**Hand-over after the visit to the national postal operator**

The operator wants six-axis collaborative robot arms to lift mail trays between belts and roll cages, beside staff, without fences. Sorters now lift up to 15 kg all day, and sick leave drives the project. It buys by framework tender, so every figure we offer must be proved at acceptance. We plan on 1,500 arms a year.

**The work**
- 15 kg, gripper included, hanging below the tool face at 1,300 mm reach. Two shifts a day, mostly between 0.5 and 1.3 m from the base.
- Tool speed of 3.5 m/s, empty, at full stretch.
- Repeatability of ±0.1 mm, as the repair shops will load fixtures with the same arm.
- Staff teach it by leading it by hand, with buttons at the tool.
- If the power fails at rest, the load may sink 50 mm at most.
- No cables or hoses outside, where trays and sleeves catch.

**The site**
- Dusty halls and open docks, hosed down: IP65. 0 to 40 °C, no cooling air.
- Upright on existing pedestals, 240 mm square: six M8 bolts and two 8 mm dowels on a 180 mm circle.
- Tool face to ISO 9409-1-50-4-M6. Grippers need 24 or 48 V at 3 A; cameras need gigabit Ethernet.
- The control box gives 48 V and 650 W.
- Two people lift the arm into place: 45 kg at most.
- The operator's own fitters must put a failed joint right on site within two hours, with hand tools.
- Evidence to ISO 10218-1 and ISO/TS 15066.

**Money and our shop**
The tender will be won at about €28,000, so the arm may cost us €9,500 to build. We are a machining and assembly firm. We cut no gears and wind no motors, and we have no press for hydroforming tube.

**Design reasoning**

## What a tray at full stretch asks

The reach divides into 647.5 mm of upper arm, 516.4 mm of forearm and 136.1 mm from the first wrist axis to the tool's axis: 1,300 mm.

At the shoulder the payload alone gives 15 × 9.81 × 1.3 = 191 Nm. The arm's own weight brings this to an estimated 345 Nm. The elbow has 96 Nm from the payload and about 149 Nm in all. Wrist 1 is worst with the tool turned outward, 198 mm from its axis: 29 Nm, or about 33 Nm with the wrist's own weight.

| Axis | Must hold, Nm | Motor, continuous at joint | Gear peak | Brake slips at | Speed |
|---|---|---|---|---|---|
| Base | 0, upright | 370 | 433 | 434 | 180°/s |
| Shoulder | 345 | 370 | 433 | 434 | 180°/s |
| Elbow | 149 | 170 | 204 | 202 | 240°/s |
| Wrist 1 | 33 | 50 | 70 | 71 | 300°/s |
| Wrists 2, 3 | less | 50 | 70 | 71 | 300°/s |

## Choices that shape the arm

| Question | Option that loses | Option taken |
|---|---|---|
| Where the elbow's drive sits | At the shoulder, with a belt. The bearing stays at the elbow, and moving 1.3 kg of gear and motor back saves only 8 Nm of 345, and the belt crosses the cable's way | In the elbow |
| How links join | Bolted flanges. Holding 433 Nm by friction on a 132 mm circle takes 44 kN, so seven M5 screws at each large joint | Face teeth and a V-clamp with two screws |
| How a joint is held without power | A spring brake pulled off by a magnet, against 315 N | A pin that stops a pre-squeezed friction star; the solenoid has 6 N |
| Arm tubes | Drawn tube with two bonded end rings: three pieces and two joints to prove | One casting, turned |

The upper arm stands 218 mm beside the base axis and the forearm 46 mm, so the two tubes clear each other by about 50 mm as the elbow folds.

## One drive in three sizes

All six joints have the same cartridge, in diameters of 144, 114 and 86 mm. Base and shoulder share the large one and the three wrists the small one. This serves the cost aim: three sets of pieces instead of six.

We cut no gears, so hat-type strain wave gears of 100:1 are bought, with crossed roller bearings and frameless 48 V motors. The flexspline is fixed and the toothed ring turns, which makes the ratio 101.

Without cooling air I allow 16 kPa of shear in the motor's gap. The large motor's gap is 75.5 mm across and 34 mm long: 16 kPa × π/2 × 0.0755² × 0.034 = 4.9 Nm. Times 101 and a gear efficiency of 77%, that is 379 Nm at the joint. The same sum gives 174 and 52 Nm for the other sizes.

The base bearing takes the shoulder's torque as tilting: 433 Nm across a 115 mm race is a couple of 3.8 kN. Its supplier must confirm the rating.

An encoder reads the motor. A second one reads the output, through a tube that comes back inside the motor shaft. With 20 bits, one step at 1.3 m is 0.008 mm.

## Catching the load when the power goes

A steel star sits between two friction rings on the motor shaft. In the large size the spring gives 0.35 × 315 N × 2 faces × 19.4 mm = 4.3 Nm, or 434 Nm at the joint. Without power a sprung pin drops between the star's lugs. There are four lugs, so a joint turns 90°/101 = 0.9° at most before a lug meets the pin. The star then slips until the load has stopped. The wrists have three lugs and turn 1.2°.

## Couplings that a fitter can open

Teeth with flanks at 30° to the rim's face carry the torque. At 433 Nm they push the rims apart with 13 kN. Two M5 screws at 7 kN each draw them together with π × 7 / tan 38.5° = 28 kN, at a friction of 0.15. One tooth is wider and takes a pin, so the clamp closes in one position only. A rubber band covers each clamp.

## Shells, tubes and foot

The housings are wider inside than at their openings, so they need sand cores, and that means gravity die casting. Behind each port a cone leads the load from the neck to the shell.

The upper tube is 120 mm across with a 4.5 mm wall. At 433 Nm it bears 433 / 45.4 cm³ = 9.5 MPa, so strength doesn't set the wall. The foot is 204 mm across, with pockets that let the pedestal's bolts go in from above.

| Pieces | Material | Process |
|---|---|---|
| Six housing designs, two tubes | A356 | gravity die cast, machined |
| Foot, tool body, motor frames, rear plates, seal rings, cable tubes | 6061-T6 | turned, milled or drilled |
| Clamp halves, tool plate, force sensor body | 7075-T6 | turned, milled |
| Output flanges | 42CrMo4 | turned, teeth milled |
| Motor shafts, encoder hubs, spacers | stainless 303 | turned |
| Brake stars, discs, bearing covers | stainless spring steel 301 | cut from sheet |
| Caps and lids; light ring; pad shell | PP; PC; PC-ABS | injection moulded |
| Bands, key mat | EPDM | rubber moulded |

## The hand-led tool end

A hub on three spokes, with six strain gauge bridges, measures force and torque between arm and tool. A pad on the flange's side has a hand-guiding switch and three keys. Two sockets bring out the gripper's supply and signals, and the Ethernet.

## Leads through the middle

Two power cores, the bus pair and the Ethernet run through the hollow drives. The cores are 4 mm² to the shoulder and 2.5 mm² beyond. Grommets and ties hold the leads at the boards, and they twist freely between these. Wrist 3 has a slip ring. The Ethernet runs in one length from base socket to slip ring and touches no board.

## Assembly and repair

Each cartridge is built and tested on the bench, then slid into its housing from the output end and screwed from the front. The arm goes together from the foot outward: leads, teeth, clamp, band. The leads between the joints are connected last, through openings under snap-on caps. On site a joint is changed whole.

## Check against the brief

| Target | Verdict |
|---|---|
| 15 kg at 1,300 mm | Not shown: only 7% in hand at the shoulder, 345 Nm held and 370 available, and both are estimates. The 345 has to be worked out from the pieces' weights, and the motor's heat is to be tested at 40 °C; if the margin goes, the large motor must grow. A load whose centre lies further out must be lighter |
| 3.5 m/s empty | 4.1 m/s at the shoulder's rated speed; to be tested |
| Two shifts | To be tested. The large gear's life rests on an average of 281 Nm, which the controller must keep |
| ±0.1 mm | To be tested |
| Sinks 50 mm at most | Missed by the sums: shoulder, elbow and wrist 1 give 20 + 10 + 3 = 33 mm before the lugs meet the pins, and the slip of the stars comes on top. If 77% of the 345 Nm reaches the brake, the shoulder alone slips 20 × 266 / (434 − 266) = 32 mm. The boards must short the motors' windings when the power goes, so that the lugs meet the pins slowly. A circuit that does this without supply, and doesn't overload the gears of a moving arm, has to be worked out from the windings' data; the slip that remains, and the gears' load at full speed, are to be tested |
| Led by hand, with buttons | Sensor and pad provided; feel to be tested |
| Nothing outside | Met for cables and hoses along the arm, where all leads run inside. Open at the tool: the gripper's and camera's cables leave sockets on the flange's sides, and a guard for them has to be worked out |
| IP65; 0 to 40 °C uncooled | Seals at every opening and a membrane vent in the foot; both to be tested |
| Pedestal, 240 mm | Met: the foot is 204 mm across, with six 9 mm holes for M8 bolts and two 8 mm dowel holes on a 180 mm circle, and its socket reaches 105 mm from the centre. The supply cable's plug comes on top |
| Tool face | Met: four M6 on a 50 mm circle, a 6 mm pin hole, a 31.5 mm recess and a 63 mm rim |
| Tool supply and Ethernet | Provided for 3 A and gigabit; to be tested |
| 48 V, 650 W | To be tested; the controller limits the draw |
| 45 kg | Met: 40.7 kg |
| Joint repaired in two hours | To be tested |
| ISO 10218-1, ISO/TS 15066 | Missed at full speed beside staff: at 3.5 m/s each kilogram carries 6 J, and a chest may take about 1.6 J. A safety scanner must slow the arm when someone comes near, to a speed that contact tests must give; it adds cost. Its place at the pedestal and the distance at which it acts have to be worked out. Missed too where the wrist can crush a hand against the shoulder or the upper arm, as told below. The rest is to be tested |
| €9,500 | Not costed. Shared cartridges, bought gears and castings serve it; suppliers must be asked for prices and capacity at 1,500 arms a year, and the sum drawn up |

Weak spots that I accept:
- The fastest moves with 15 kg at full stretch would ask slightly more than the shoulder's 433 Nm, so the controller slows them.
- Changing a joint means drawing the Ethernet lead back from the wrist.
- Brakes and boards are repaired in the shop, not on site.

Two I don't accept. The first: over the elbow's last 15° of fold the wrist would meet the shoulder, and only the controller prevents it. A hand can be crushed there, so the fold must end 26° short, where wrist 1's axis stands 516.4 × sin 26° = 226 mm from the upper arm's. Less the radii of 75 and 45 mm, 106 mm stay free. Wrist 1 still comes within 291 mm of the shoulder's axis, and a tray at 0.5 m asks for about 330 mm.

The elbow's second controller, which has its own encoder, must cut the motor's current and drop the brake pin if the elbow is too fast to stop by that angle. The pin alone won't do: a motor still driving gives up to 204 Nm, and the star slips at 202. With 15 kg the star may have only 202 − 149 = 53 Nm to spare for stopping, so the speed allowed must fall well before the limit; its values have to be worked out.

The second: turned toward the upper arm, the wrist can still meet it at wider angles, and only the controller prevents it. A hand can be crushed there too, so the second controllers must watch the joints' angles together and stop the arm in time. How they do so has to be worked out.

Open points, not yet in the model that follows; all five hold up its release:
- shorted windings
- slowing near people
- the elbow's earlier stop
- the guard for a wrist turned inward
- the guard for the cables at the tool

design.py (build123d, millimetres) builds the pieces and their assembly, and ends with product, the parts list, where each made piece names the folder of its shop programs. Part 1 of 4:

FILE: design.py
"""Six-axis collaborative arm: 1300 mm reach, 15 kg payload."""
import functools
import math
from types import SimpleNamespace as Sizes

from build123d import *


# ---------------------------------------------------------------- the arm
SHOULDER_HEIGHT = 218.6
UPPER_ARM = 647.5
FOREARM = 516.4
FOOT_TURN = -9  # the foot's bolt pattern against the arm's plane
UPPER_ARM_RISE = 54.1
FOREARM_RISE = 1.2
WRIST_RISE = 35.3
BASE_PORT = 93  # from a housing's drive axis to the coupling on its side
SHOULDER_PORT = 95.5
ELBOW_PORT = 77
WRIST_PORT = 57.1
UPPER_TUBE = UPPER_ARM - SHOULDER_PORT - ELBOW_PORT
FOREARM_TUBE = FOREARM - ELBOW_PORT - WRIST_PORT
RATIO = 101  # 100:1 gear with the flexspline fixed and the toothed ring turning

# Brake solenoids: the body's diameter, the nose's thread, the pin and its armature
ARM_LOCK = Sizes(name="Brake", body=20, thread=10, pitch=1, pin=6, armature=9, forces="6 N at full stroke, spring 3.2 to 4.2 N", grams=(50, 9))
WRIST_LOCK = Sizes(name="Wrist brake", body=17, thread=8, pitch=0.75, pin=5, armature=8, forces="4.5 N at full stroke, spring 2.5 to 3.5 N", grams=(35, 7))

# ---------------------------------------------------------------- the three joint sizes
# Radii, and heights z from the middle of the output coupling into the housing.
# rated: what the motor gives without end through a gear of 77%, for holding and slow moves. peak: the gear's limit, kept by the drive's current limit and the brake's slip.
# The gears' 281, 140 and 51 Nm limit the cubic mean over the turns of a cycle, in which holding doesn't count: 15 kg moved between 0.5 and 1.3 m give 243 Nm at the shoulder.
# The controller keeps that mean. Gears, main bearings and lip seals come with flanges, pilots and sizes to order.
LARGE = Sizes(
    tag="L", r=75, leg=125, band=8, blend=9, knee=82, cap_tilt=23, cap_rise=55, cap_end=-50, field=(-10.5, 24.5),
    wall=5, port_wall=7, port_cone=18, spigot=33, lid_spigot=45, gland_depth=4.3, peg=22,  # housing
    rim=61, rim_edge=3.6, bore=52, neck_fillet=1.5, teeth=24, clamp_screw=5, clamp_length=20, clamp_at=66.3, clamp_seat=7, clamp_cheek=13,  # coupling
    gear_size=32, gear=72, wave=40, spline=55.5, race=57.5, journal=56, nose=14, nose_seal=17.5, nose_width=4,  # gear and main bearing
    screw=5, screws=12, gear_circle=66, gear_length=55, hold_length=45, out_circle=50, out_length=35,
    z_web=6.2, z_spline=15, z_race=29, z_hat=48, z_frame=52, z_shoulder=60, z_stator=56, z_brake=102, z_room=77,
    stator=55, air_gap=38, end_turns=6, rotor_rim=6.5, rotor_seat=18.5, shaft=15, shaft_bore=11.5, shaft_end=13, hub=27.5, bearing=21, bearing_name="ball bearing 6806-2RS",
    tube=10, tube_bore=8.5, tube_bearing=13.5, tube_bearing_name="ball bearing 6704-2RS",
    brake_seat=16, disc=22.5, lock=ARM_LOCK, lugs=4, pin_circle=33, ring=21, board=42, post_circle=36,
    lead_circle=37.5, lead=3.1, lead_exit=52, notch=33, core=3.1, terminal=(14.5, 19), port_heading=5, tie_at=16.5, port_bend=19,  # wiring
    motor="4.8 Nm and 32 A rated, 10 Nm peak", rated=370, peak=433, speed=180, spring="wave spring 45x32.6, two nested turns, 2.6 high, 315 N at 1.6", preload=150,
    grams=Sizes(stator=1360, rotor=555, wave=380, flexspline=290, spline=460, inner=715, outer=850))
MEDIUM = Sizes(
    tag="M", r=60, leg=94.7, band=8, blend=7, knee=60, cap_tilt=21, cap_rise=47, cap_end=-6, field=(-5.5, 18.5),
    wall=4.5, port_wall=6, port_cone=12, spigot=24.5, gland_depth=3.7, peg=16,  # housing
    rim=48, rim_edge=3.6, bore=39, neck_fillet=1.5, teeth=18, clamp_screw=4, clamp_length=16, clamp_at=52.5, clamp_seat=6, clamp_cheek=11,  # coupling
    gear_size=25, gear=57, wave=31, spline=42.5, race=44.5, journal=43, nose=11, nose_seal=14, nose_width=4,  # gear and main bearing
    screw=4, screws=12, gear_circle=52, gear_length=40, hold_length=30, out_circle=38, out_length=25,
    z_web=5.2, z_spline=13, z_race=23, z_hat=38, z_frame=41, z_shoulder=47, z_stator=44, z_brake=79, z_room=62,
    stator=41, air_gap=29, end_turns=4, rotor_rim=5.5, rotor_seat=15, shaft=12.5, shaft_bore=9.5, shaft_end=11, hub=24.5, bearing=18.5, bearing_name="ball bearing 6805-2RS",
    tube=8.5, tube_bore=7, tube_bearing=11.5, tube_bearing_name="ball bearing 6703-2RS",
    brake_seat=14, disc=20, lock=ARM_LOCK, lugs=4, pin_circle=33, ring=21, board=42, post_circle=36,
    lead_circle=37.5, lead=2.1, lead_exit=39, notch=27, core=2.5, terminal=(14.5, 19), port_heading=5, tie_at=16.5, port_bend=19,  # wiring
    motor="2.2 Nm and 19 A rated, 5 Nm peak", rated=170, peak=204, speed=240, spring="wave spring 40x28.6, 3 high, 165 N at 1.6", preload=120,
    grams=Sizes(stator=575, rotor=280, wave=160, flexspline=135, spline=185, inner=325, outer=450))
SMALL = Sizes(
    tag="S", r=45, leg=79, band=7, blend=4, knee=51, cap_tilt=23, cap_rise=33.5, cap_end=-19, field=None,
    wall=4, port_wall=4.5, port_cone=6, spigot=19.5, lid_spigot=30, gland_depth=3.5, peg=22,  # housing
    rim=36, rim_edge=3, bore=28, neck_fillet=1.2, teeth=12, clamp_screw=3, clamp_length=12, clamp_at=39.7, clamp_seat=5, clamp_cheek=5,  # coupling
    gear_size=17, gear=43, wave=21, spline=30.5, race=32, journal=31, nose=9, nose_seal=12, nose_width=3,  # gear and main bearing
    screw=3, screws=8, gear_circle=39, gear_length=30, hold_length=25, out_circle=27, out_length=20,
    z_web=4.5, z_spline=11, z_race=17, z_hat=29, z_frame=31.5, z_shoulder=36, z_stator=33.5, z_brake=53.5, z_room=48,
    stator=31, air_gap=22, end_turns=3, rotor_rim=4.5, rotor_seat=12, shaft=10, shaft_bore=8, shaft_end=9.5, hub=20.5, bearing=16, bearing_name="ball bearing 6804-2RS",
    tube=7.5, tube_bore=6.25, tube_bearing=10.5, tube_bearing_name="ball bearing 6702-2RS",
    brake_seat=11, disc=15, lock=WRIST_LOCK, lugs=3, pin_circle=25, ring=15, board=31, post_circle=26.5,
    lead_circle=26.5, lead=1.5, lead_exit=28.5, notch=13, core=2.5, terminal=(13, 14.5), port_heading=15, tie_at=13.5, port_bend=8,  # wiring
    motor="0.65 Nm and 7 A rated, 1.5 Nm peak", rated=50, peak=70, speed=300, spring="wave spring 30x22.6, 2.6 high, 77 N at 1.6", preload=100,
    grams=Sizes(stator=175, rotor=95, wave=50, flexspline=65, spline=65, inner=150, outer=235))

# Metric screws: pitch, clearance hole, head diameter, key (ISO 4762; the head is as high as the screw is thick)
PITCH = {2: 0.4, 2.5: 0.45, 3: 0.5, 4: 0.7, 5: 0.8, 6: 1}
CLEAR = {2: 2.4, 2.5: 2.9, 3: 3.4, 4: 4.5, 5: 5.5, 6: 6.6, 8: 9}
HEAD = {2: 3.8, 2.5: 4.5, 3: 5.5, 4: 7, 5: 8.5, 6: 10}
KEY = {2: 1.5, 2.5: 2, 3: 2.5, 4: 3, 5: 4, 6: 5}
LEAD_IN = 0.5
SLIP = 0.03  # a side, on pilots and bonded seats
CLOSE = 0.01  # a side, on the pilots that centre the gear and the encoder rings
TIGHT = 0.01  # a side, on press fits

# Coupling: two toothed V-rims in a split clamp
FLANK = math.tan(math.radians(30))
V_DEPTH = 3
HOLLOW_FACE, HOLLOW_DEPTH = 0.5, 1.9
TOOTH_ROOT, TOOTH_TIP = 0.8, -0.9
HOLLOW_LAND, TOOTH_LAND, SEAL_STEP, COUPLING_CORD = -1.45, 0.85, 2.5, 2.65  # an O-ring lies between two lands outside the teeth
KEY_TOOTH = 3  # one tooth is this much wider, and takes the pin that clocks the coupling
KEY_PIN, KEY_PIN_LENGTH, KEY_PIN_DEPTH, KEY_PIN_HOLE = 2.5, 10, 5, 3  # on any other tooth it holds the rims 4.5 apart, and the clamp won't go on
CLAMP_PLAY, CLAMP_SPLIT, CLAMP_SIDE = 0.4, 1.5, 0.8
BAND_WALL, BAND_PROUD, BAND_STRETCH = 1.5, 0.2, 0.6
BRIGHT_RIM = 1.5  # the seal ring's edge beside the band
CORD, GLAND = 2, 1.6  # O-rings, and the room they are squeezed into

# Drive cartridge
OUT_SCREWS = 16
OUT_ANGLE = 180 / OUT_SCREWS  # the coupling's pin stands between two of their heads
BEARING_WIDTH, BEARING_LIP, LIP_HEIGHT = 7, 1.5, 1.8
BEARING_COVER, BEARING_PINCH, BEARING_SCREWS, BEARING_SCREW_LENGTH = 1.5, 0.2, 4, 6  # the cover springs down on the front bearing, which stands proud of its seat and locates the shaft
PRELOAD_SPRING, PRELOAD_FREE, PLATE_LIP = 1, 2.5, 1  # the rear bearing slides in its seat, pushed by a wave spring
FLEX_WALL, SPLINE_SPIGOT, FLANGE_PILOT, COLLAR, COLLAR_STEP, WAVE_HUB = 0.7, 3, 2.3, 1.2, 2, 3
SEAL_SECTION, SEAL_WIDTH, SEAL_GRIP, LIP_GRIP = 4, 3.5, 0.15, 0.4
DISC, LINING, STAR, WAVE_SPRING, NUT, NUT_ROOM = 1, 1, 1.5, 1.6, 3, 1.3
NUT_PITCH, NUT_HOLE, FLAT_DEPTH = 0.75, 2, 0.9
LUG_ROOT, LUG_TIP, LUG_HEIGHT = 10, 6, 5
PIN_OUT, PIN_STROKE, LUG_REACH, ARMATURE, ARMATURE_STOP = 0.2, 2.5, 1, 9, 1.5
SOLENOID_BODY, SOLENOID_HEAD, SOLENOID_KEY, SOLENOID_GAP, SOLENOID_PLAY = 20, 3, 13, 1, 0.7  # its nose guides the pin to 1 over the star, and its body stands in a notch of the board
PLATE_SPIGOT, PLATE_SCREW, WRIST_PLATE_SCREW, PLATE_SCREW_LENGTH, PLATE_THREAD, NOTCH_CORNER = 2, 3, 2, 12, 7, 3
PEG_RELIEF, PEG_RELIEF_DEPTH = 10, 2.5  # a hollow in the rim of the elbow's and the wrists' rear plates, for the boss of the cap's peg
ROTOR_HUB, ROTOR_WEB = 2.5, 5
TUBE_HEAD, TUBE_STEP, TUBE_BEARING_WIDTH = 1, 0.3, 4
RING_WIDTH, READ_GAP = 3, 0.4
READ_HEAD, READ_SCREWS = (7, 16, 2.5), 11
POST, BOARD = 11, 1.6
HEAT_BLOCK, HEAT_BLOCK_AT, HEAT_SEAT, GAP_PAD = (8, 18, 10), 27.5, (8.2, 1), 1.25  # from a seat in the rear plate to the arm boards' transistors
DOWEL, DOWEL_LENGTH, DOWEL_DEPTH = 3, 8, 5
PLATE_SCREW_ANGLE, POST_ANGLE, SOLENOID_ANGLE, READ_ANGLES = 75, 60, 270, (135, 225)
SLEEVE, SLEEVE_FLANGE, SLEEVE_BARB = 0.4, 0.8, 0.8
SLIP_RING, SLIP_RING_LENGTH, SLIP_RING_STEM, AIR_FLAT = 12.4, 40, 10, 5.8  # the tool flange breathes along the flat
STEM_HEAD, STEM_FLATS, STEM_PROUD, STEM_SLOT = 14, 9, 0.5, (19, 9.3)  # the leads' ends pass through the slot that holds the stem

# Wiring on the drive boards
BUS_LEAD, ETHERNET_LEAD, SLIP_RING_CORE, BEND_RATIO = 2, 3.6, 1.6, 3.1  # the last: bend radius over diameter
LANES = {"red": (3.4, 122), "black": (3.4, 238), "purple": (4.2, 180), "blue": (2.4, 0)}  # the places of two cores, bus and Ethernet round a drive's axis
STEM_LANES = {"red": (5, 110), "black": (5, 270), "purple": (5, 65), "blue": (0, 0)}
TERMINAL, TERMINAL_THREAD, TERMINAL_PINS, PIN_HOLE = (7, 7, 7), 6, 5.08, 1.7  # M3 solder terminal on four pins
TOOL_TERMINAL, MOTOR_ANGLES = (18, 165), (-15, 0, 15)  # the last board's fused terminal for the slip ring; the arm motors' three
LUG_SHEET, BENT_BARREL = 0.8, 9
RING_LUGS = {3.1: (7.2, LUG_SHEET, 13, 5.6), 2.5: (6, LUG_SHEET, 11, 4.5), 1.6: (5.5, LUG_SHEET, 10, 3.2)}  # by the core's diameter: ring, thickness, length and barrel
MOTOR_PLUG, PLUG_PITCH = (8.5, 11.8, 16.5), 3.96  # each socket with its plug in it; this one JST VH
DATA_PLUG, DATA_ANGLES, DATA_PLUG_AT = (4.3, 7, 7.3), (106, 84), 24.5  # JST GH, for the centre tube's bus lead and for the port's
BRAKE_PLUG, ENCODER_PLUG, RIM_PLUG_AT = (7.2, 5.8, 4.3), (7.2, 10.8, 4.3), 5.1  # JST GH
BRAKE_ANGLE, ENCODER_ANGLES = 233, (135, 209)  # sockets that open toward the board's rim
GROMMET_LIP, GROMMET_UNDER, GROMMET_OVER, GROMMET_SLIT = 1.2, 0.7, 2.3, 0.2
TIE_WIDTH, TIE_WALL, TIE_EYES, TIE_HOLE = 2.5, 0.9, 6.5, 2.5

for s in (LARGE, MEDIUM, SMALL):  # what follows from the sizes above
    s.neck = s.rim - V_DEPTH
    s.step = s.rim - SEAL_STEP
    s.clamp = s.r - BAND_WALL
    s.clamp_relief = (s.clamp_at + 0.4 * HEAD[s.clamp_screw], s.clamp_cheek)
    s.key_pin = (s.bore + s.neck) / 2
    s.out_bore = s.out_circle + HEAD[s.screw] / 2 + 0.4
    s.frame = s.gear_circle - s.screw / 2 - 2.2
    s.plate_circle = (s.stator + s.frame) / 2
    s.plate_screw = WRIST_PLATE_SCREW if s is SMALL else PLATE_SCREW
    s.collar = s.gear - COLLAR
    s.pilot = s.wave + 2
    s.spline_spigot = s.wave + 3
    s.tube_seat = s.tube + TUBE_STEP
    s.tube_end = s.tube - TUBE_STEP
    s.hub_seat = s.shaft - 0.5
    s.encoder_hub = s.shaft + 2
    s.flat = s.brake_seat - FLAT_DEPTH
    s.bearing_seat = s.bearing - TIGHT / 2
    s.hold_angle = 180 / s.screws
    s.dowel_angle = 90 + s.hold_angle
    s.lip = s.bearing - LIP_HEIGHT
    s.cover_circle = (s.bearing + s.hub) / 2
    s.read_circle = s.ring + READ_GAP + READ_HEAD[0] / 2
    s.z_rim = s.band + 0.2
    s.z_mouth = s.z_rim + BRIGHT_RIM + GLAND
    s.z_seal = s.z_rim + 0.7
    s.z_pilot = s.z_spline + FLANGE_PILOT
    s.z_nose_seal = s.z_pilot - s.nose_width - 0.3
    s.z_wave = s.z_spline + SPLINE_SPIGOT
    s.z_wave_hub = s.z_race + SPLINE_SPIGOT + WAVE_HUB
    s.z_gear_screw = s.z_shoulder + 2 * s.screw - s.gear_length
    s.z_hold_screw = s.z_shoulder - 0.7 - s.hold_length
    s.z_front_bearing = s.z_stator - BEARING_LIP - BEARING_WIDTH
    s.z_collar = s.z_brake - 0.5
    s.z_star = s.z_collar + DISC + LINING
    s.z_spring = s.z_star + STAR + LINING + DISC
    s.z_nut = s.z_spring + WAVE_SPRING
    s.z_bearing = s.z_nut + NUT + NUT_ROOM
    s.z_hub = s.z_bearing + BEARING_WIDTH
    s.z_plate = s.z_hub + PRELOAD_SPRING + PLATE_LIP
    s.z_motor_ring = s.z_plate + 0.5
    s.z_tube_bearing = s.z_plate + 1.5
    s.z_output_ring = s.z_tube_bearing + TUBE_BEARING_WIDTH + 0.4
    s.z_tube_end = s.z_output_ring + RING_WIDTH
    s.z_board = s.z_plate + POST
    s.z_top = s.z_board + BOARD
SOLENOID_LENGTH = LARGE.z_plate - LARGE.z_star - STAR - SOLENOID_GAP

# Caps and lids
CAP_WALL, CAP_TAIL, CAP_BEND, CAP_CROWN, CAP_CENTRE = 2.2, 8, 1.15, 4, 0.12  # the last three in housing radii
FIELD_DEPTH, FIELD_DRAFT = 0.3, 0.05  # the round field sunk in the larger caps
LID_TILT, LID_RISE = 20.5, 0.75  # the rise in housing radii
LID_FACE, LID_BEVEL = (-0.96, 0.84, 0.94), (0.055, 1.02)  # low end, high end, half width; depth, height of the high edge
SEAT_WALL, CATCH_DEPTH, CATCH_PLAY = 3.2, 6, 0.4  # the play is for the sand core's scatter
SPIGOT_WALL, SPIGOT_LENGTH, SPIGOT_PLAY, SPIGOT_DRAFT, SLIDE_DRAFT = 1.2, 9.6, 0.1, 0.014, 0.01
NUB, NUB_WIDTH, NUB_LEAD, NUB_BACK = 0.42, 6, 20, 35  # three on each spigot; their slopes in degrees from its axis
PEG, PEG_LENGTH, PEG_BOSS, PRY_NOTCH = 3, 5.5, 8, (6, 0.8, 1.5)  # the notch's width, its depth, and how far it reaches under the cap
LID_GLAND, PORT_STEP = 2.6, 0.5

# Tubes: collar, end of the flare, its radius there, and the flare's arc
UPPER_FLARE, FOREARM_FLARE = (31, 101, 60, 171), (30, 126, 49.3, 540)
UPPER_WALL, FOREARM_WALL = 4.5, 3.5

# Foot
FOOT_RADIUS, FOOT_RIM, FOOT_CONE, FOOT_ARC, FOOT_TOP = 102, 21, 97.9, 215, 75
FOOT_COUPLING = SHOULDER_HEIGHT - LARGE.leg
BOLT_CIRCLE, BOLT, BOLTS = 90, 8, 6
POCKET_INNER, POCKET_RADIUS, POCKET_SPREAD = 80, 14, 50
FOOT_COLLAR, FOOT_ROOM, FOOT_ROOM_TOP = 62, 70, 62
EARTH_AT, EARTH_SCREW, EARTH_LUG = 60, 4, (8, 0.8, 13, 4.5)  # the lug's ring, its thickness, its length and its barrel
FOOT_DOWEL, FOOT_DOWEL_DEPTH, FOOT_DOWEL_ANGLE = 8, 10, 30
COVER, COVER_RECESS, COVER_SHEET, COVER_SEAL, COVER_CIRCLE, COVER_SCREWS = 82, 4.5, 2, 71, 77.5, 6
INLET, INLET_PITCH, INLET_HEIGHT, INLET_FACE, INLET_SPOT, INLET_DEPTH = 25, 1.5, 42, 81, 32, 15  # at the back
VENT, VENT_PITCH, VENT_LENGTH, VENT_KEY, VENT_HEAD, VENT_BORE = 12, 1.5, 10, 16, 6, 7
VENT_ANGLE, VENT_HEIGHT, VENT_FACE, VENT_SPOT = 30, 38, 81, 22  # between two bolt pockets
LIGHT_WALL, LIGHT_BOARD, LIGHT_LEAD, LIGHT_LEAD_ANGLE = 2, (62.5, 72), 5, 140

# Tool flange: depths from the middle of its coupling
TOOL_BODY, TOOL_FACE = 57, 64.4
ISO_RIM, ISO_RECESS, ISO_RECESS_DEPTH, ISO_CIRCLE, ISO_SCREW, ISO_PIN = 31.5, 15.75, 6, 25, 6, 6  # ISO 9409-1-50-4-M6
TOOL_HEAD, TOOL_STEM, TOOL_PILOT, TOOL_CIRCLE, TOOL_SCREW = 53, 16, 4, 10, 5
TOOL_BORE, TOOL_ROOM, TOOL_FLOOR, TOOL_WAY = 34.5, 26.5, 11, 17
SENSOR_SEAT, SENSOR_THICK, SENSOR_HUB, SENSOR_SPOKE, SENSOR_CORNER = 27, 8, 17, 6, 2.5
SENSOR_CIRCLE, SENSOR_SCREW, SENSOR_SCREW_ANGLE, SPOKE_ANGLE = 30.5, 4, 30, 60
TOOL_DOWEL, TOOL_DOWEL_LENGTH, TOOL_DOWEL_DEPTH, TOOL_DOWEL_AT, GAUGE = 5, 12, 6.5, (12, 45), (4, 4, 0.3)
TOOL_BOARD, TOOL_BOARD_CIRCLE, TOOL_SPACER, TOOL_GAP_PAD, TOOL_BOARD_THREAD = 25.5, 21, 1.5, 1.75, 5.8
ETHERNET_HOLE, ETHERNET_HOLE_AT = 8, (0, -12.3)  # the slip ring's Ethernet lead passes through the board with its plug on
HARNESS_PLUG, HARNESS_PLUG_AT, GAUGE_PLUG, PAD_PLUG = (9, 7.5, 5), (3, 9), (4.6, 11.2, 6), (4.3, 9.5, 7.3)
SUPPLY_PLUG, SUPPLY_PLUG_ANGLE, SOCKET_PLUG, SOCKET_PLUG_ANGLE = (4.6, 6.2, 6), 240, (4.6, 7.5, 6), 120  # on surface pads, so that no tail stands toward the body's floor
TOOL_PLUGS, PAD_PLUG_ANGLE, LEAD_PLUG = 20.5, -35, (6, 7, 3)  # the round plug on a panel socket's back: across, long, and how deep it sits
SOCKET_AT, SOCKET_FACE = 47.5, 43.5
DATA_SOCKET = Sizes(thread=10, barrel=11, length=5.5, cap=12.5, cap_length=4, angle=270)
SIGNAL_SOCKET = Sizes(thread=8, barrel=9, length=3.5, cap=9.5, cap_length=2, angle=90)
PAD_AT, PAD_FLOOR, PAD_POCKET, PAD_POCKET_CORNER = 33, 38, (44.5, 45), 9.5
PAD_FLAT = 6  # from so far past the pad's middle, the pocket's floor runs out as a flat
PAD, PAD_CORNER, PAD_HEIGHT = (42, 41), 8, 7.5
PAD_WALL, PAD_BOARD, PAD_POST, PAD_POST_DEPTH, MAT = 1.5, 1, 2.5, 3, 0.8
PAD_POSTS, PAD_LEAD, PAD_LEAD_HOLE, PAD_LEAD_SPOT = [(0, 15.5), (-8.4, -15), (8.4, -15)], -11.5, 10, (13, 1.5)
PAD_HOLE, PAD_SLOT, PAD_FREE_HOLE = 2.7, 3.3, 3.1  # in the pad's board, for the three posts
GUIDE_KEY, GUIDE_KEY_AT, GUIDE_DISH, GUIDE_DISH_DEPTH = 7, 3.7, 5, 0.6
MIDDLE_KEY = [(-6, -14.5), (6, -14.5), (3.5, -7), (-3.5, -7)]
SIDE_KEY = [(10.8, -14.5), (15, -14.5), (15, 2), (10.8, 2), (7.6, -5)]
KEY_PROUD, KEY_PLAY = 0.8, 0.25
SWITCHES, SWITCH_HEIGHT, SWITCH_GAP = [(0, GUIDE_KEY_AT), (0, -11), (-12, -6), (12, -6)], 2.1, 0.2
LIGHT_CORNER, LIGHT_ARM, LIGHT_WIDTH, LIGHT_HEIGHT = (16, 15.3), 10.8, 3.3, 5


# ---------------------------------------------------------------- sketches and cutters
def corners(profile):
    """A turned outline with its chamfers drawn. Points are (r, z), (r, z, chamfer) or (r, z, 0, radius of the arc that ends there)."""
    out = []
    for k, (r, z, *more) in enumerate(profile):
        if more and more[0]:
            for r1, z1, *_ in (profile[k - 1], profile[(k + 1) % len(profile)]):
                part = more[0] / math.hypot(r1 - r, z1 - z)
                out.append((r + (r1 - r) * part, z + (z1 - z) * part, 0))
        else:
            out.append((r, z, more[1] if len(more) > 1 else 0))
    return out


def section(profile):
    points = corners(profile)
    with BuildSketch(Plane.XZ) as sketch:
        with BuildLine():
            for a, b in zip(points[-1:] + points, points):
                RadiusArc(a[:2], b[:2], b[2]) if b[2] else Line(a[:2], b[:2])
        make_face()
    return sketch.sketch.face()


def turned(profile):
    return Solid.revolve(section(profile), 360, Axis.Z)


def ring_profile(inner, outer, z0, z1, chamfer=0):
    return [(inner, z0, chamfer if inner else 0), (outer, z0, chamfer), (outer, z1, chamfer), (inner, z1, chamfer if inner else 0)]


def drilled(d, z0, z1):
    return Solid.make_cylinder(d / 2, abs(z1 - z0), Plane.XY.offset(min(z0, z1)))


def tapped(d, z, depth, pitch=None):
    """A blind thread from z, upward or (with a negative depth) downward, with its tap drill and the drill's point."""
    pitch, way = pitch or PITCH[d], math.copysign(1, depth)
    core, end = (d - pitch) / 2, z + depth + way * 2 * pitch
    return turned([(0, z), (d / 2, z), (d / 2, z + depth), (core, z + depth), (core, end), (0, end + way * core * math.tan(math.radians(20)))])


def polar(radius, angle, z=0):
    return Rot(0, 0, angle) * Pos(radius, 0, z)


def frame(origin, z_dir, x_dir):
    return Location(Plane(origin, x_dir=x_dir, z_dir=z_dir))


FLIP = Rot(180, 0, 0)


# ---------------------------------------------------------------- coupling
def toothed_rim(s, bore):
    """From the bore over the teeth and the V-rim to the neck."""
    return [(bore, TOOTH_TIP), (s.step, TOOTH_TIP), (s.step, TOOTH_LAND), (s.rim, TOOTH_LAND), (s.rim, s.rim_edge), (s.neck, s.rim_edge + V_DEPTH * FLANK)]


def hollowed_rim(s):
    """From the fillet on the shoulder under the band over the V-rim to the bore."""
    return [(s.neck + s.neck_fillet, -s.band), (s.neck, s.neck_fillet - s.band, 0, s.neck_fillet), (s.neck, -s.rim_edge - V_DEPTH * FLANK), (s.rim, -s.rim_edge), (s.rim, HOLLOW_LAND), (s.step, HOLLOW_LAND), (s.step, HOLLOW_FACE), (s.bore, HOLLOW_FACE)]


def flank_width(z, tooth):
    """Half the width of a tooth, or of its hollow, at height z."""
    return (z - HOLLOW_FACE + HOLLOW_DEPTH) / FLANK + (KEY_TOOTH / 2 if tooth == 0 else 0)


def hollows(s):
    out, low, high = [], HOLLOW_FACE - HOLLOW_DEPTH, HOLLOW_FACE + 1
    for k in range(s.teeth):
        foot, top = flank_width(low, k), flank_width(high, k)
        vee = [(-foot, low)] * (k == 0) + [(foot, low), (top, high), (-top, high)]
        out.append(Solid.extrude(Face(Wire.make_polygon([(s.bore - 2, y, z) for y, z in vee])), (s.rim - s.bore + 3, 0, 0)).rotate(Axis.Z, k * 360 / s.teeth))
    return out


KEY_PIN_FOOT = HOLLOW_FACE - HOLLOW_DEPTH - KEY_PIN_DEPTH
KEY_PIN_ROOM = KEY_PIN_FOOT + KEY_PIN_LENGTH + 0.6


def key_pin_seat(s):
    return Pos(s.key_pin, 0, 0) * drilled(KEY_PIN, KEY_PIN_FOOT, HOLLOW_FACE)


def key_pin_hole(s):
    return Pos(s.key_pin, 0, 0) * drilled(KEY_PIN_HOLE, TOOTH_TIP, KEY_PIN_ROOM)


@functools.cache
def tooth_gaps(rim, bore, teeth):
    s = Sizes(rim=rim + 1, bore=bore, teeth=teeth)
    return turned(ring_profile(bore - 0.5, rim + 0.5, TOOTH_TIP - 0.2, TOOTH_ROOT)).cut(*hollows(s)).solids()


def clamp_profile(s):
    side, lip, root = s.band - CLAMP_SIDE, s.neck + CLAMP_PLAY, s.rim + CLAMP_PLAY
    at = lambda r: s.rim_edge + (s.rim - r) * FLANK
    return [(lip, -side, 0.4), (s.clamp, -side, LEAD_IN), (s.clamp, side, LEAD_IN), (lip, side, 0.4), (lip, at(lip)), (root, at(root)), (root, -at(root)), (lip, -at(lip))]


def clamp_thread(s):
    return s.clamp_length - s.clamp_seat - CLAMP_SPLIT + 2 * PITCH[s.clamp_screw]


# The clamp screws are tightened to 6, 3 and 1.2 Nm, which gives 7, 4.2 and 2.2 kN. The ears then bear 210 MPa at most, and the cast hollows 110.
def make_clamp_half(s):  # one end is counterbored and one tapped, so that two make a clamp
    with BuildPart() as part:
        revolve(section(clamp_profile(s)), Axis.Z)
        split(bisect_by=Plane.ZX.offset(CLAMP_SPLIT), keep=Keep.TOP)
        with Locations(Pos(s.clamp_at, 0, 0) * Rot(-90, 0, 0)):
            add([drilled(CLEAR[s.clamp_screw], 0, s.r), drilled(HEAD[s.clamp_screw] + 0.5, s.clamp_seat, s.r)], mode=Mode.SUBTRACT)
        with Locations(s.clamp_relief):  # takes off the feather edge of the counterbore
            Box(s.r, s.r, s.r, align=(Align.MIN, Align.MIN, Align.CENTER), mode=Mode.SUBTRACT)
        with Locations(Pos(-s.clamp_at, 0, 0) * Rot(-90, 0, 0)):
            add(tapped(s.clamp_screw, CLAMP_SPLIT, clamp_thread(s)), mode=Mode.SUBTRACT)
    return part.part


def make_band(s):
    with BuildPart() as part:
        revolve(section(ring_profile(s.clamp - BAND_STRETCH, s.r + BAND_PROUD, 0.1 - s.band, s.band - 0.1)), Axis.Z)
        fillet([e for e in part.edges().filter_by(GeomType.CIRCLE) if e.radius > s.r], 0.5)
    return part.part


# ---------------------------------------------------------------- housings, caps and lids
def knee(r, leg, start, end, inner, outer):
    """A round body that runs up Z from start, bends at the height leg and runs along X to end; inner and outer are the bend's radii."""
    rows = [(Vector(r, 0, leg - r - inner), Vector(-r, 0, leg + r - outer), 1), (Vector(r, 0, leg - r), Vector(-r, 0, leg + r), math.sqrt(0.5)),
            (Vector(r + inner, 0, leg - r), Vector(outer - r, 0, leg + r), 1)]
    faces, across = [], Vector(0, r, 0)
    for side in (1, -1):  # the bend: its inner and its outer half
        net = [[(a + b) / 2 + across * y + (a - b) * side * out for y, out in ((1, 0), (1, 1), (-1, 1), (-1, 0))] for a, b, _ in rows]
        faces.append(Face.make_bezier_surface(net, [[w, w / 3, w / 3, w] for _, _, w in rows]))
    for (a, b, _), foot, way in ((rows[0], (0, 0, start), (0, 0, 1)), (rows[2], (end, 0, leg), (-1, 0, 0))):  # the legs, cut on the slant where it begins
        slant = Plane(a, z_dir=(a - b).cross(across))
        for turn in (1, -1):
            half = Solid.make_cylinder(r, 6 * r, Plane(foot, x_dir=across * turn, z_dir=way), 180)
            half = half.split(slant, Keep.TOP if slant.z_dir.dot(Vector(way)) < 0 else Keep.BOTTOM)
            faces += half.faces().filter_by(GeomType.CYLINDER) + half.faces().filter_by(Axis(foot, way))
    return Solid(Shell(faces)).fix()


def sloped(x, z, tilt):
    """A frame on a face that rises toward the port."""
    return Pos(x, 0, z + x * math.tan(math.radians(tilt))) * Rot(0, -tilt, 0)


def cap_place(s, leg):
    return sloped(CAP_CENTRE * s.r, leg + s.cap_rise, s.cap_tilt)


def lid_place(s):
    return sloped((LID_FACE[0] + LID_FACE[1]) / 2 * s.r, s.leg + LID_RISE * s.r - CAP_WALL, LID_TILT)


def cap_tip(s):
    """The end of a cap's tail, in the cap's frame."""
    return (cap_place(s, 0).inverse() * Pos(-s.r, 0, s.cap_end)).position


def cap_turn(s):
    return 90 - s.cap_tilt - CAP_TAIL


def bend_start(s):
    turn, tip = math.radians(cap_turn(s)), cap_tip(s)
    return tip.X - tip.Z / math.tan(turn) + CAP_BEND * s.r * math.tan(turn / 2)


def peg_place(s):
    """Where the peg that keeps the tail down meets the cap's seat."""
    start, bend, turn = bend_start(s), CAP_BEND * s.r, math.radians(cap_turn(s))
    straight = (-cap_tip(s).Z - bend * (1 - math.cos(turn))) / math.sin(turn) - s.peg
    angle, run = turn + min(straight, 0) / bend, max(straight, 0)
    return Pos(start - bend * math.sin(angle) - run * math.cos(angle), 0, bend * (math.cos(angle) - 1) - run * math.sin(angle))


def crown(s, lift, depth=0.7, width=1.05):
    """All that lies over a cap's seat, lifted by lift: a shallow arc, swept along the flat, round the bend and down the tail. In the cap's frame."""
    turn, start, bend, arc, half = cap_turn(s), bend_start(s), CAP_BEND * s.r, CAP_CROWN * s.r + lift, width * s.r
    edge, top = lift - arc + math.sqrt(arc ** 2 - half ** 2), depth * s.r
    with BuildSketch(Plane.YZ.offset(start)) as sketch:
        with BuildLine():
            ThreePointArc((-half, edge), (0, lift), (half, edge))
            Polyline((half, edge), (half, top), (-half, top), (-half, edge))
        make_face()
    face, axis = sketch.sketch.face(), Axis((start, 0, -bend), (0, -1, 0))
    tail = Vector(-1, 0, 0).rotate(Axis((0, 0, 0), (0, -1, 0)), turn) * 0.7 * s.r
    return Solid.extrude(face, (1.6 * s.r, 0, 0)).fuse(Solid.revolve(face, turn, axis), Solid.extrude(face.rotate(axis, turn), tail)).clean()


def knee_skin(s, leg, start, end):
    return knee(s.r, leg, start, end, s.blend, s.knee).cut(cap_place(s, leg) * crown(s, 0))


def catch_boss(s, place):
    return place * turned([(0, -CATCH_DEPTH), (s.spigot + 3, -CATCH_DEPTH), (s.spigot + 3 + CATCH_DEPTH, 0), (0, 0)])


def port_cone(s):
    """The metal that leads the neck's load out to the shell. In the port's frame."""
    z, far = -s.band - s.port_wall, 1.3 * s.r
    return turned([(0, z), (s.bore, z), (far, z - s.port_cone * (far - s.bore) / (s.r - s.wall - s.bore)), (far, 2 * s.r), (0, 2 * s.r)])


def knee_room(s, leg, floor, ports):
    r, place = s.r - s.wall, cap_place(s, leg)
    with BuildPart() as room:
        add(knee(r, leg, -s.r, 2 * s.r, s.blend, s.knee - s.wall))
        split(bisect_by=Plane.XY.offset(floor), keep=Keep.TOP)
        with Locations(*ports):
            add(port_cone(s), mode=Mode.SUBTRACT)
        add(place * crown(s, -SEAT_WALL), mode=Mode.SUBTRACT)
        add(catch_boss(s, place), mode=Mode.SUBTRACT)
        add(place * peg_place(s) * turned(ring_profile(0, PEG_BOSS / 2, -PEG_LENGTH - 3.5, 2 * PEG_BOSS, 1)), mode=Mode.SUBTRACT)
    return room.part


def lid_ellipse(s, grow=0.0, lift=0.0):
    low, high, half = LID_FACE
    with BuildSketch(Plane.XY.offset(lift)) as sketch:
        Ellipse((high - low) / 2 * s.r / math.cos(math.radians(LID_TILT)) + grow, half * s.r + grow)
    return sketch.sketch.face()


def lid_bevel(s):
    """What the sloping top and the bevel round it take off a housing."""
    top, place = lid_ellipse(s), lid_place(s)
    low, high = (place * Pos(top.bounding_box().min.X, 0, 0)).position, (place * Pos(top.bounding_box().max.X, 0, 0)).position
    a = low + (Vector(-s.r, 0, low.Z - LID_BEVEL[0] * s.r) - low) * 3
    b = high + (Vector(s.r, 0, s.leg + LID_BEVEL[1] * s.r) - high) * 3
    under = Plane((a + b) / 2, x_dir=b - a, z_dir=(b - a).cross(Vector(0, 1, 0)))
    with BuildPart() as waste:
        with BuildSketch(under):
            Rectangle(5 * s.r, 4 * s.r)
        extrude(amount=2 * s.r)
        with BuildSketch(under, mode=Mode.PRIVATE) as foot:
            Ellipse((b - a).length / 2, (3 - 2 * LID_FACE[2]) * s.r)
        add(Solid.make_loft([foot.sketch.face().outer_wire(), (place * top).outer_wire()], ruled=True), mode=Mode.SUBTRACT)
    return waste.part


def tee_skin(s, start, end):
    with BuildPart() as skin:
        with BuildSketch(Plane.XY.offset(start)):
            Circle(s.r)
        extrude(amount=s.leg + 1.3 * s.r - start)
        with BuildSketch(Plane.YZ), Locations((0, s.leg)):
            Circle(s.r - PORT_STEP)
        extrude(amount=1.4 * s.r)
        fillet(skin.edges().filter_by(GeomType.BSPLINE), s.blend)
        split(bisect_by=Plane.YZ.offset(end), keep=Keep.BOTTOM)
        add(lid_bevel(s), mode=Mode.SUBTRACT)
    return skin.part


def tee_room(s, port):
    place = lid_place(s)
    with BuildPart() as room:
        with BuildSketch(Plane.XY.offset(s.z_room)):
            Circle(s.r - s.wall)
        extrude(amount=s.leg + s.r)
        split(bisect_by=Plane(place).offset(-CATCH_DEPTH), keep=Keep.BOTTOM)
        fillet(room.edges().filter_by(GeomType.ELLIPSE), s.wall)
        with BuildSketch(Plane.YZ.offset(port - s.band - PORT_STEP - s.wall)), Locations((0, s.leg)):
            Circle(s.r - 2.2 * s.wall)
        extrude(amount=-s.r * 0.75, taper=12)
        split(bisect_by=Plane.XY.offset(s.z_room), keep=Keep.TOP)
        add(port_place(s, port) * port_cone(s), mode=Mode.SUBTRACT)
    return room.part


def port_place(s, port, leg=None):
    return frame((port, 0, leg or s.leg), (1, 0, 0), (0, 0, 1))


def port_profile(s):
    """The V-rim that stands on a housing's port."""
    return [(s.bore, -s.band - 1), (s.neck + s.neck_fillet, -s.band - 1), *hollowed_rim(s)]


def drive_bore(s):
    gear, clear = s.gear + SLIP, s.frame + 0.3
    return [(0, s.z_mouth), (gear + 0.4, s.z_mouth), (gear, s.z_mouth + 0.4), (gear, s.z_shoulder), (clear + LEAD_IN, s.z_shoulder),
            (clear, s.z_shoulder + LEAD_IN), (clear, s.z_room + 1), (0, s.z_room + 1)]


def service_hole(spigot, depth):
    """Under a cap or lid: the way to the plugs, with the gland of its O-ring."""
    hole, gland = spigot + SPIGOT_PLAY, spigot + GLAND
    return turned([(0, -CATCH_DEPTH - 1), (hole, -CATCH_DEPTH - 1), (hole, -depth), (gland, -depth), (gland, 2), (0, 2)])


def notch_place(s, lid):
    """At the rim of a cap or lid, beside one of its nubs; X points outward."""
    return polar(LID_FACE[2] * s.r, 90) if lid else Pos(cap_edge(s).bounding_box().max.X, 0, 0)

def pry_notch(s, lid):
    width, depth, reach = PRY_NOTCH
    with BuildPart() as notch:
        with BuildSketch(Plane.XY.offset(-depth)), Locations(notch_place(s, lid)), Locations((width - reach, 0)):
            RectangleRounded(2 * width, width, 2)
        extrude(amount=depth + 1)
    return notch.part


def cap_cuts(s):
    return [service_hole(s.spigot, s.gland_depth), pry_notch(s, False), peg_place(s) * drilled(PEG + 0.1, -PEG_LENGTH - 1, 5)]


def lid_cuts(s):
    return [service_hole(s.lid_spigot, LID_GLAND), pry_notch(s, True)]


def gear_thread(s):
    return 2 * s.screw + 2 * PITCH[s.screw]


def housing(s, skin, room, ports, opening, cuts, driven=True):
    with BuildPart() as part:
        add(skin)
        add(room, mode=Mode.SUBTRACT)
        with Locations(*ports):
            add(turned(port_profile(s)))
            add([drilled(2 * s.bore, -s.band - s.port_wall - 1, 1), *hollows(s), key_pin_seat(s)], mode=Mode.SUBTRACT)
        with Locations(opening):
            add(cuts, mode=Mode.SUBTRACT)
        if driven:  # the cartridge's seat
            revolve(section(drive_bore(s)), Axis.Z, mode=Mode.SUBTRACT)
            with PolarLocations(s.gear_circle, s.screws):
                add(tapped(s.screw, s.z_shoulder, gear_thread(s)), mode=Mode.SUBTRACT)
            with Locations(polar(s.gear_circle, s.dowel_angle)):
                add(drilled(DOWEL, s.z_shoulder, s.z_shoulder + DOWEL_DEPTH), mode=Mode.SUBTRACT)
    return part.part


def make_knee_housing(s, port):
    ports = [port_place(s, port)]
    return housing(s, knee_skin(s, s.leg, s.z_mouth, port - s.band), knee_room(s, s.leg, s.z_room, ports), ports, cap_place(s, s.leg), cap_cuts(s))


def make_tee_housing(s, port):
    return housing(s, tee_skin(s, s.z_mouth, port - s.band), tee_room(s, port), [port_place(s, port)], lid_place(s), lid_cuts(s))


def make_elbow_bend():
    s, leg = MEDIUM, ELBOW_PORT
    ports = [port_place(s, leg, leg), FLIP]
    return housing(s, knee_skin(s, leg, s.band, leg - s.band), knee_room(s, leg, s.band, ports), ports, cap_place(s, leg), cap_cuts(s), driven=False)


def spigot(radius, length, top, arc=360):
    inner, draft = radius - SPIGOT_WALL, lambda z: SPIGOT_DRAFT * (top - z)
    wall = [(inner + draft(-length), -length), (radius - LEAD_IN, -length), (radius - draft(1.5 - length), 1.5 - length), (radius, top), (inner, top)]
    return Solid.revolve(section(wall), arc, Axis.Z).rotate(Axis.Z, -90)


def nubs(radius, places):  # they snap behind the housing's wall with some 25 N, and let go with 45
    crest, root = radius + NUB, radius - 0.5
    slope = lambda rise, angle: rise / math.tan(math.radians(angle))
    back = -CATCH_DEPTH - CATCH_PLAY - slope(NUB - SPIGOT_PLAY, NUB_BACK)
    bead = turned([(root, back - 0.2 - slope(crest - root, NUB_LEAD)), (crest, back - 0.2), (crest, back), (root, back + slope(crest - root, NUB_BACK))])
    with BuildPart() as part:
        with BuildSketch():
            for x, y, width, height in places:
                with Locations((x, y)):
                    Rectangle(width, height)
        extrude(amount=-SPIGOT_LENGTH)
        add(bead, mode=Mode.INTERSECT)
    return part.solids()


def cap_edge(s):
    """The edge of a cap's seat."""
    back = cap_place(s, 0).inverse()
    corner, middle = (back * knee(s.r, 0, -2 * s.r, 2 * s.r, s.blend, s.knee)) & crown(s, 0), back.position
    seat = [e for f in corner.faces() if f.normal_at().dot(f.center() - middle) < 0 for e in f.edges()]
    return Wire([e for e in seat if seat.count(e) == 1])


def cap_outline(s):
    """A cone that passes through the edge of the cap's seat and bevels the cap's rim."""
    edge = cap_edge(s)
    points = [edge @ (k / 40) for k in range(40)]
    apex = Vector(min(p.X for p in points) + 0.1 * s.r, 0, 2.5 * s.r)
    ends = [Wire([Edge.make_spline([p + (apex - p) * ((z - p.Z) / (apex.Z - p.Z)) for p in points], periodic=True, parameters=list(range(41)))]) for z in (-1.3 * s.r, 0.2 * s.r)]
    return Solid.make_loft(ends, ruled=True)


def cap_field(s):
    x, radius = s.field
    cone = turned([(0, -10), (radius - 10 * FIELD_DRAFT, -10), (radius + 5 * FIELD_DRAFT, 5), (0, 5)])
    return crown(s, CAP_WALL - FIELD_DEPTH) & (Pos(x, 0, 0) * cone)


def make_cap(s):
    r, w = s.spigot, NUB_WIDTH
    with BuildPart() as part:
        add(crown(s, 0.05))
        add(spigot(r, CATCH_DEPTH + 1, 0.4))
        add(spigot(r, SPIGOT_LENGTH, 0.4, 180))
        add(nubs(r, [(r, 0, w, w), (w / 2, r, w, w), (w / 2, -r, w, w)]))  # a slide can't reach under the tail
        add(peg_place(s) * turned([(0, -PEG_LENGTH), (PEG / 2 - 0.12, -PEG_LENGTH, LEAD_IN), (PEG / 2, 3), (0, 3)]))
        add(crown(s, CAP_WALL, 0.8, 1.1), mode=Mode.SUBTRACT)
        if s.field:
            add(cap_field(s), mode=Mode.SUBTRACT)
        add(cap_outline(s), mode=Mode.INTERSECT)
    return part.part


def lid_relief(s):
    """Draft for the two slides that form a lid's nubs."""
    outlines = [[(0, 0), (side * 2 * s.r, 0), (side * 2 * s.r, 2 * s.r * SLIDE_DRAFT)] for side in (1, -1)]
    return [Solid.extrude(Face(Wire.make_polygon([(-s.lid_spigot - 2, y, z) for y, z in outline])), (2 * s.lid_spigot + 4, 0, 0)) for outline in outlines]


def make_lid(s):
    r, w = s.lid_spigot, NUB_WIDTH
    with BuildPart() as part:
        add(Solid.make_loft([lid_ellipse(s).outer_wire(), lid_ellipse(s, -0.1, 1).outer_wire(), lid_ellipse(s, -1.3, CAP_WALL).outer_wire()], ruled=True))
        add(lid_relief(s), mode=Mode.SUBTRACT)
        add(spigot(r, SPIGOT_LENGTH, 0.6))
        add(nubs(r, [(0, r, w, w), *[(*tuple(polar(r, angle).position)[:2], w / 2, 2 * w) for angle in (210, 330)]]))
    return part.part


# ---------------------------------------------------------------- tubes and foot
def tube_profile(low, high, length, flare, wall):
    collar, end, radius, arc = flare
    top = length - high.band
    far = [(r, length - z) for r, z in reversed(toothed_rim(high, high.bore))]
    near, away = low.neck_fillet, high.neck_fillet
    outside = [*toothed_rim(low, low.bore), (low.neck, low.band - near), (low.neck + near, low.band, 0, near), (low.r, low.band, 0.3), (low.r, collar), (radius, end, 0, arc),
               (high.r, top, 0.3), (high.neck + away, top), (high.neck, top + away, 0, away), *far]
    inside = [(high.bore, top - high.port_wall), (high.r - wall, top - high.port_wall - high.port_cone), (radius - wall, end), (low.r - wall, collar - 1, 0, -arc - wall),
              (low.r - wall, min(low.band + low.port_wall + low.port_cone, collar - 2)), (low.bore, low.band + low.port_wall)]
    return outside + inside


UPPER = (LARGE, MEDIUM, UPPER_TUBE, UPPER_FLARE, UPPER_WALL)
FORE = (MEDIUM, SMALL, FOREARM_TUBE, FOREARM_FLARE, FOREARM_WALL)


def make_tube(low, high, length, flare, wall):  # cast and turned, for want of a hydroforming press
    with BuildPart() as part:
        revolve(section(tube_profile(low, high, length, flare, wall)), Axis.Z)
        for s, end in ((low, Location()), (high, Pos(0, 0, length) * FLIP)):
            with Locations(end):
                add(tooth_gaps(s.rim, s.bore, s.teeth), mode=Mode.SUBTRACT)
                add(key_pin_hole(s), mode=Mode.SUBTRACT)
    return part.part


def foot_profile():
    s = LARGE
    return [(COVER + 0.3, 0, LEAD_IN), (FOOT_RADIUS, 0, 1), (FOOT_RADIUS, FOOT_RIM, 1.5), (FOOT_CONE, FOOT_RIM), (s.r + 0.3, FOOT_TOP, 0, FOOT_ARC),
            (FOOT_COLLAR, FOOT_TOP), (FOOT_COLLAR, FOOT_COUPLING - s.band, LEAD_IN), *[(r, z + FOOT_COUPLING, *arc) for r, z, *arc in hollowed_rim(s)],
            (s.bore, FOOT_ROOM_TOP, 1), (FOOT_ROOM - 2, FOOT_ROOM_TOP), (FOOT_ROOM, COVER_RECESS + GLAND),
            (COVER_SEAL + CORD, COVER_RECESS + GLAND), (COVER_SEAL + CORD, COVER_RECESS), (COVER + 0.3, COVER_RECESS)]


def pocket_outline(reach=20):
    """A bolt pocket along X: the two flanks and the round back between them."""
    spread, centre = math.radians(POCKET_SPREAD), POCKET_INNER + POCKET_RADIUS
    x, y = centre - POCKET_RADIUS * math.sin(spread), POCKET_RADIUS * math.cos(spread)
    far = (x + 2 * reach * math.cos(spread), y + 2 * reach * math.sin(spread))
    return [far, (x, y), (x, -y), (far[0], -far[1])]


INLET_PLACE = frame((0, INLET_FACE, INLET_HEIGHT), (0, 1, 0), (1, 0, 0))
VENT_PLACE = polar(VENT_FACE, VENT_ANGLE, VENT_HEIGHT) * Rot(0, 90, 0)
EARTH_PLACE = Pos(EARTH_AT, 0, FOOT_ROOM_TOP)
LIGHT_LEAD_PLACE = polar(sum(LIGHT_BOARD) / 2, LIGHT_LEAD_ANGLE)


def make_foot():
    a, b, c, d = pocket_outline()
    with BuildPart() as part:
        revolve(section(foot_profile()), Axis.Z)
        with BuildSketch(mode=Mode.PRIVATE) as pocket:
            with BuildLine():
                Polyline(c, d, a, b)
                ThreePointArc(b, (POCKET_INNER, 0), c)
            make_face()
        with BuildSketch(Plane.XY.offset(FOOT_RIM)), PolarLocations(0, BOLTS):
            add(pocket.sketch)
        extrude(amount=FOOT_TOP, mode=Mode.SUBTRACT)
        with PolarLocations(BOLT_CIRCLE, BOLTS):
            add(drilled(CLEAR[BOLT], 0, FOOT_RIM), mode=Mode.SUBTRACT)
        with PolarLocations(BOLT_CIRCLE, 2, FOOT_DOWEL_ANGLE):
            add(drilled(FOOT_DOWEL, 0, FOOT_DOWEL_DEPTH), mode=Mode.SUBTRACT)
        with PolarLocations(COVER_CIRCLE, COVER_SCREWS):
            add(tapped(3, COVER_RECESS, 7), mode=Mode.SUBTRACT)
        with Locations(EARTH_PLACE):
            add(tapped(EARTH_SCREW, 0, 8.5), mode=Mode.SUBTRACT)
        with Locations(INLET_PLACE):
            add([drilled(INLET, -INLET_DEPTH - 5, 0), drilled(INLET_SPOT, 0, 20)], mode=Mode.SUBTRACT)
        with Locations(VENT_PLACE):
            add([drilled(VENT, -VENT_LENGTH - 5, 0), drilled(VENT_SPOT, 0, 20)], mode=Mode.SUBTRACT)
        with Locations(LIGHT_LEAD_PLACE):
            add(drilled(LIGHT_LEAD, FOOT_ROOM_TOP - 15, FOOT_TOP), mode=Mode.SUBTRACT)
        with Locations((0, 0, FOOT_COUPLING)):
            add([*hollows(LARGE), key_pin_seat(LARGE)], mode=Mode.SUBTRACT)
    return part.part


def make_foot_cover():
    with BuildPart() as part:
        with BuildSketch():
            Circle(COVER)
            with PolarLocations(COVER_CIRCLE, COVER_SCREWS):
                Circle(CLEAR[3] / 2, mode=Mode.SUBTRACT)
        extrude(amount=COVER_SHEET)
    return part.part


# The arm's rooms, some 10 litres, are open to one another through the cable tubes. Warming by 2 K a minute drives out 70 ml a minute, which the membrane passes at 0.12 kPa:
# under 1 N on the base lid, and 0.4 N on the tool plate.
def make_vent():  # z = 0 is the face that seats on the foot
    with BuildPart() as part:
        with BuildSketch():
            RegularPolygon(VENT_KEY / 2, 6, major_radius=False)
        extrude(amount=VENT_HEAD)
        add(drilled(VENT, -VENT_LENGTH, 0))
        add(drilled(VENT_BORE, -VENT_LENGTH, VENT_HEAD - 2), mode=Mode.SUBTRACT)
        with PolarLocations(0, 6, 30), Locations(Pos(0, 0, VENT_HEAD / 2) * Rot(0, 90, 0)):
            add(drilled(1.5, 0, VENT_KEY), mode=Mode.SUBTRACT)
    return part.part


def lug_mouth(size):
    """Where the core enters a ring lug."""
    ring, thick, length, barrel = size
    return Pos(-length, 0, barrel / 2 + thick / 4)


def make_lug(size, screw=3):
    ring, thick, length, barrel = size
    with BuildPart() as part:
        with BuildSketch():
            Circle(ring / 2)
            Rectangle(length, barrel, align=(Align.MAX, Align.CENTER))
            Circle(CLEAR[screw] / 2, mode=Mode.SUBTRACT)
        extrude(amount=thick)
        with BuildSketch(Plane(lug_mouth(size).position, z_dir=(1, 0, 0))):
            Circle(barrel / 2)
        extrude(amount=length - ring)
    return part.part


def light_ring_profile():
    r, top = LARGE.r, FOOT_COUPLING - LARGE.band - FOOT_TOP
    return [(r - LIGHT_WALL, 0), (r + 0.2, 0), (r, top), (FOOT_COLLAR + 0.2, top), (FOOT_COLLAR + 0.2, top - LIGHT_WALL, 0.3), (r - LIGHT_WALL - 0.2, top - LIGHT_WALL, 0.6)]


def make_light_ring():
    with BuildPart() as part:
        revolve(section(light_ring_profile()), Axis.Z)
    return part.part


def make_ring(inner, outer, width, chamfer=0):
    """Spacers, linings, magnet rings and the like."""
    with BuildPart() as part:
        revolve(section(ring_profile(inner, outer, 0, width, chamfer)), Axis.Z)
    return part.part


def make_light_board():
    return make_ring(*LIGHT_BOARD, BOARD)


# ---------------------------------------------------------------- drive cartridge, made pieces
def output_flange_profile(s):
    step, pilot = s.z_rim + 0.2, s.pilot - CLOSE
    return [*toothed_rim(s, s.out_bore), (s.neck, step, 0.3), (s.journal, step), (s.journal, s.z_spline, LEAD_IN), (pilot, s.z_spline), (pilot, s.z_pilot, 0.3),
            (s.nose_seal, s.z_pilot, 0.3), (s.nose_seal, s.z_nose_seal), (s.tube_seat, s.z_nose_seal), (s.tube_seat, s.z_web, 0.3), (s.out_bore, s.z_web)]


def make_output_flange(s):  # its face on the circular spline has a film of sealant
    with BuildPart() as part:
        revolve(section(output_flange_profile(s)), Axis.Z)
        add(tooth_gaps(s.rim, s.out_bore, s.teeth), mode=Mode.SUBTRACT)
        add(key_pin_hole(s), mode=Mode.SUBTRACT)
        with PolarLocations(s.out_circle, OUT_SCREWS, OUT_ANGLE):
            add(drilled(CLEAR[s.screw], s.z_web, s.z_race), mode=Mode.SUBTRACT)
    return part.part


def cable_tube_profile(s):
    front, head, pressed, journal, end = s.z_web - TUBE_HEAD, s.tube_seat + 1.5, s.tube_seat + 2 * TIGHT, s.tube - TIGHT / 2, s.tube_end - CLOSE
    return [(s.tube_bore, front, 0.2), (head, front, 0.3), (head, s.z_web), (pressed, s.z_web), (pressed, s.z_nose_seal - LEAD_IN), (journal, s.z_nose_seal + LEAD_IN),
            (journal, s.z_output_ring), (end, s.z_output_ring), (end, s.z_tube_end, 0.3), (s.tube_bore, s.z_tube_end, 0.2)]


def make_cable_tube(s):  # brings the output's angle to the rear, and keeps the cables off the motor shaft; pressed into the flange, and borne beside its encoder ring
    with BuildPart() as part:
        revolve(section(cable_tube_profile(s)), Axis.Z)
    return part.part


def encoder_hub_profile(s):
    collar, seat, top, bore = s.encoder_hub + 0.6, s.encoder_hub - CLOSE, s.z_tube_bearing + TUBE_BEARING_WIDTH, s.tube_bearing - TIGHT / 2
    return [(s.shaft_end, s.z_hub, 0.3), (collar, s.z_hub, 0.3), (collar, s.z_motor_ring), (seat, s.z_motor_ring), (seat, top, 0.3),
            (bore, top, 0.3), (bore, s.z_tube_bearing), (s.shaft_end, s.z_tube_bearing)]


def make_encoder_hub(s):  # on the motor shaft's end: the motor's magnet ring outside, the cable tube's bearing inside
    with BuildPart() as part:
        revolve(section(encoder_hub_profile(s)), Axis.Z)
    return part.part


def seal_ring_profile(s):
    seat, z1, pilot, step = s.journal + SEAL_SECTION, s.z_rim + BRIGHT_RIM, s.collar - CLOSE, s.z_race - COLLAR_STEP - 0.2
    return [(seat, s.z_rim, LEAD_IN), (s.r, s.z_rim, 0.2), (s.r, z1), (s.gear, z1), (s.gear, step, 0.3), (pilot, step), (pilot, s.z_race, 0.4), (s.race + 1.2, s.z_race, 0.3),
            (s.race + 1.2, s.z_seal + SEAL_WIDTH), (seat, s.z_seal + SEAL_WIDTH)]


def make_seal_ring(s):
    with BuildPart() as part:
        revolve(section(seal_ring_profile(s)), Axis.Z)
        for count, angle, seat in ((s.screws, 0, s.z_gear_screw), (2, s.hold_angle, s.z_hold_screw)):
            with PolarLocations(s.gear_circle, count, angle):
                add([drilled(CLEAR[s.screw], s.z_rim, s.z_race), drilled(HEAD[s.screw] + 0.5, s.z_rim, seat)], mode=Mode.SUBTRACT)
    return part.part


def flange_holes(s):
    """Round the gear's flange: its screws, and the two that hold the cartridge together."""
    return [polar(s.gear_circle, k * 360 / s.screws) for k in range(s.screws)] + [polar(s.gear_circle, s.hold_angle + k * 180) for k in range(2)]


def motor_frame_profile(s):
    front, seat, rear, bore = s.z_front_bearing + BEARING_PINCH, s.z_stator - BEARING_LIP, s.z_bearing + PLATE_SPIGOT, s.stator + SLIP
    pilot, step = s.collar - CLOSE, s.z_frame + COLLAR_STEP + 0.2
    return [(s.bearing_seat, front, 0.3), (s.hub, front, 0.3), (s.hub, s.z_frame), (pilot, s.z_frame, 0.4), (pilot, step), (s.gear, step, 0.3), (s.gear, s.z_shoulder, LEAD_IN), (s.frame, s.z_shoulder),
            (s.frame, rear, LEAD_IN), (bore, rear, 0.4), (bore, s.z_stator), (s.lip, s.z_stator, 0.3), (s.lip, seat), (s.bearing_seat, seat)]


COVER_THREAD = BEARING_SCREW_LENGTH - BEARING_COVER + 2 * PITCH[2]


def make_motor_frame(s):
    with BuildPart() as part:
        revolve(section(motor_frame_profile(s)), Axis.Z)
        with PolarLocations(s.gear_circle, s.screws):
            add(drilled(CLEAR[s.screw], s.z_frame, s.z_shoulder), mode=Mode.SUBTRACT)
        with PolarLocations(s.gear_circle, 2, s.hold_angle):
            add(drilled(s.screw, s.z_frame, s.z_shoulder), mode=Mode.SUBTRACT)
        with Locations(polar(s.gear_circle, s.dowel_angle)):
            add(drilled(DOWEL + 0.1, s.z_frame, s.z_shoulder), mode=Mode.SUBTRACT)
        with PolarLocations(s.plate_circle, 3, PLATE_SCREW_ANGLE):
            add(tapped(s.plate_screw, s.z_bearing + PLATE_SPIGOT, -PLATE_THREAD), mode=Mode.SUBTRACT)
        with PolarLocations(s.cover_circle, BEARING_SCREWS):
            add(tapped(2, s.z_front_bearing + BEARING_PINCH, COVER_THREAD), mode=Mode.SUBTRACT)
    return part.part


def make_bearing_cover(s):  # holds the front bearing's outer ring against the frame's lip, and so takes the wave generator's pull, 340 N in the large joints
    with BuildPart() as part:
        with BuildSketch():
            Circle(s.hub)
            Circle(s.lip, mode=Mode.SUBTRACT)
            with PolarLocations(s.cover_circle, BEARING_SCREWS):
                Circle(CLEAR[2] / 2, mode=Mode.SUBTRACT)
        extrude(amount=BEARING_COVER)
    return part.part


def bearing_spacer_profile(s):
    return ring_profile(s.shaft + SLIP, s.shaft + 1.9, 0, s.z_front_bearing - s.z_wave_hub, 0.3)


def make_bearing_spacer(s):  # the wave generator is pressed home against it, and it holds the front bearing's inner ring against the shaft's shoulder
    with BuildPart() as part:
        revolve(section(bearing_spacer_profile(s)), Axis.Z)
    return part.part
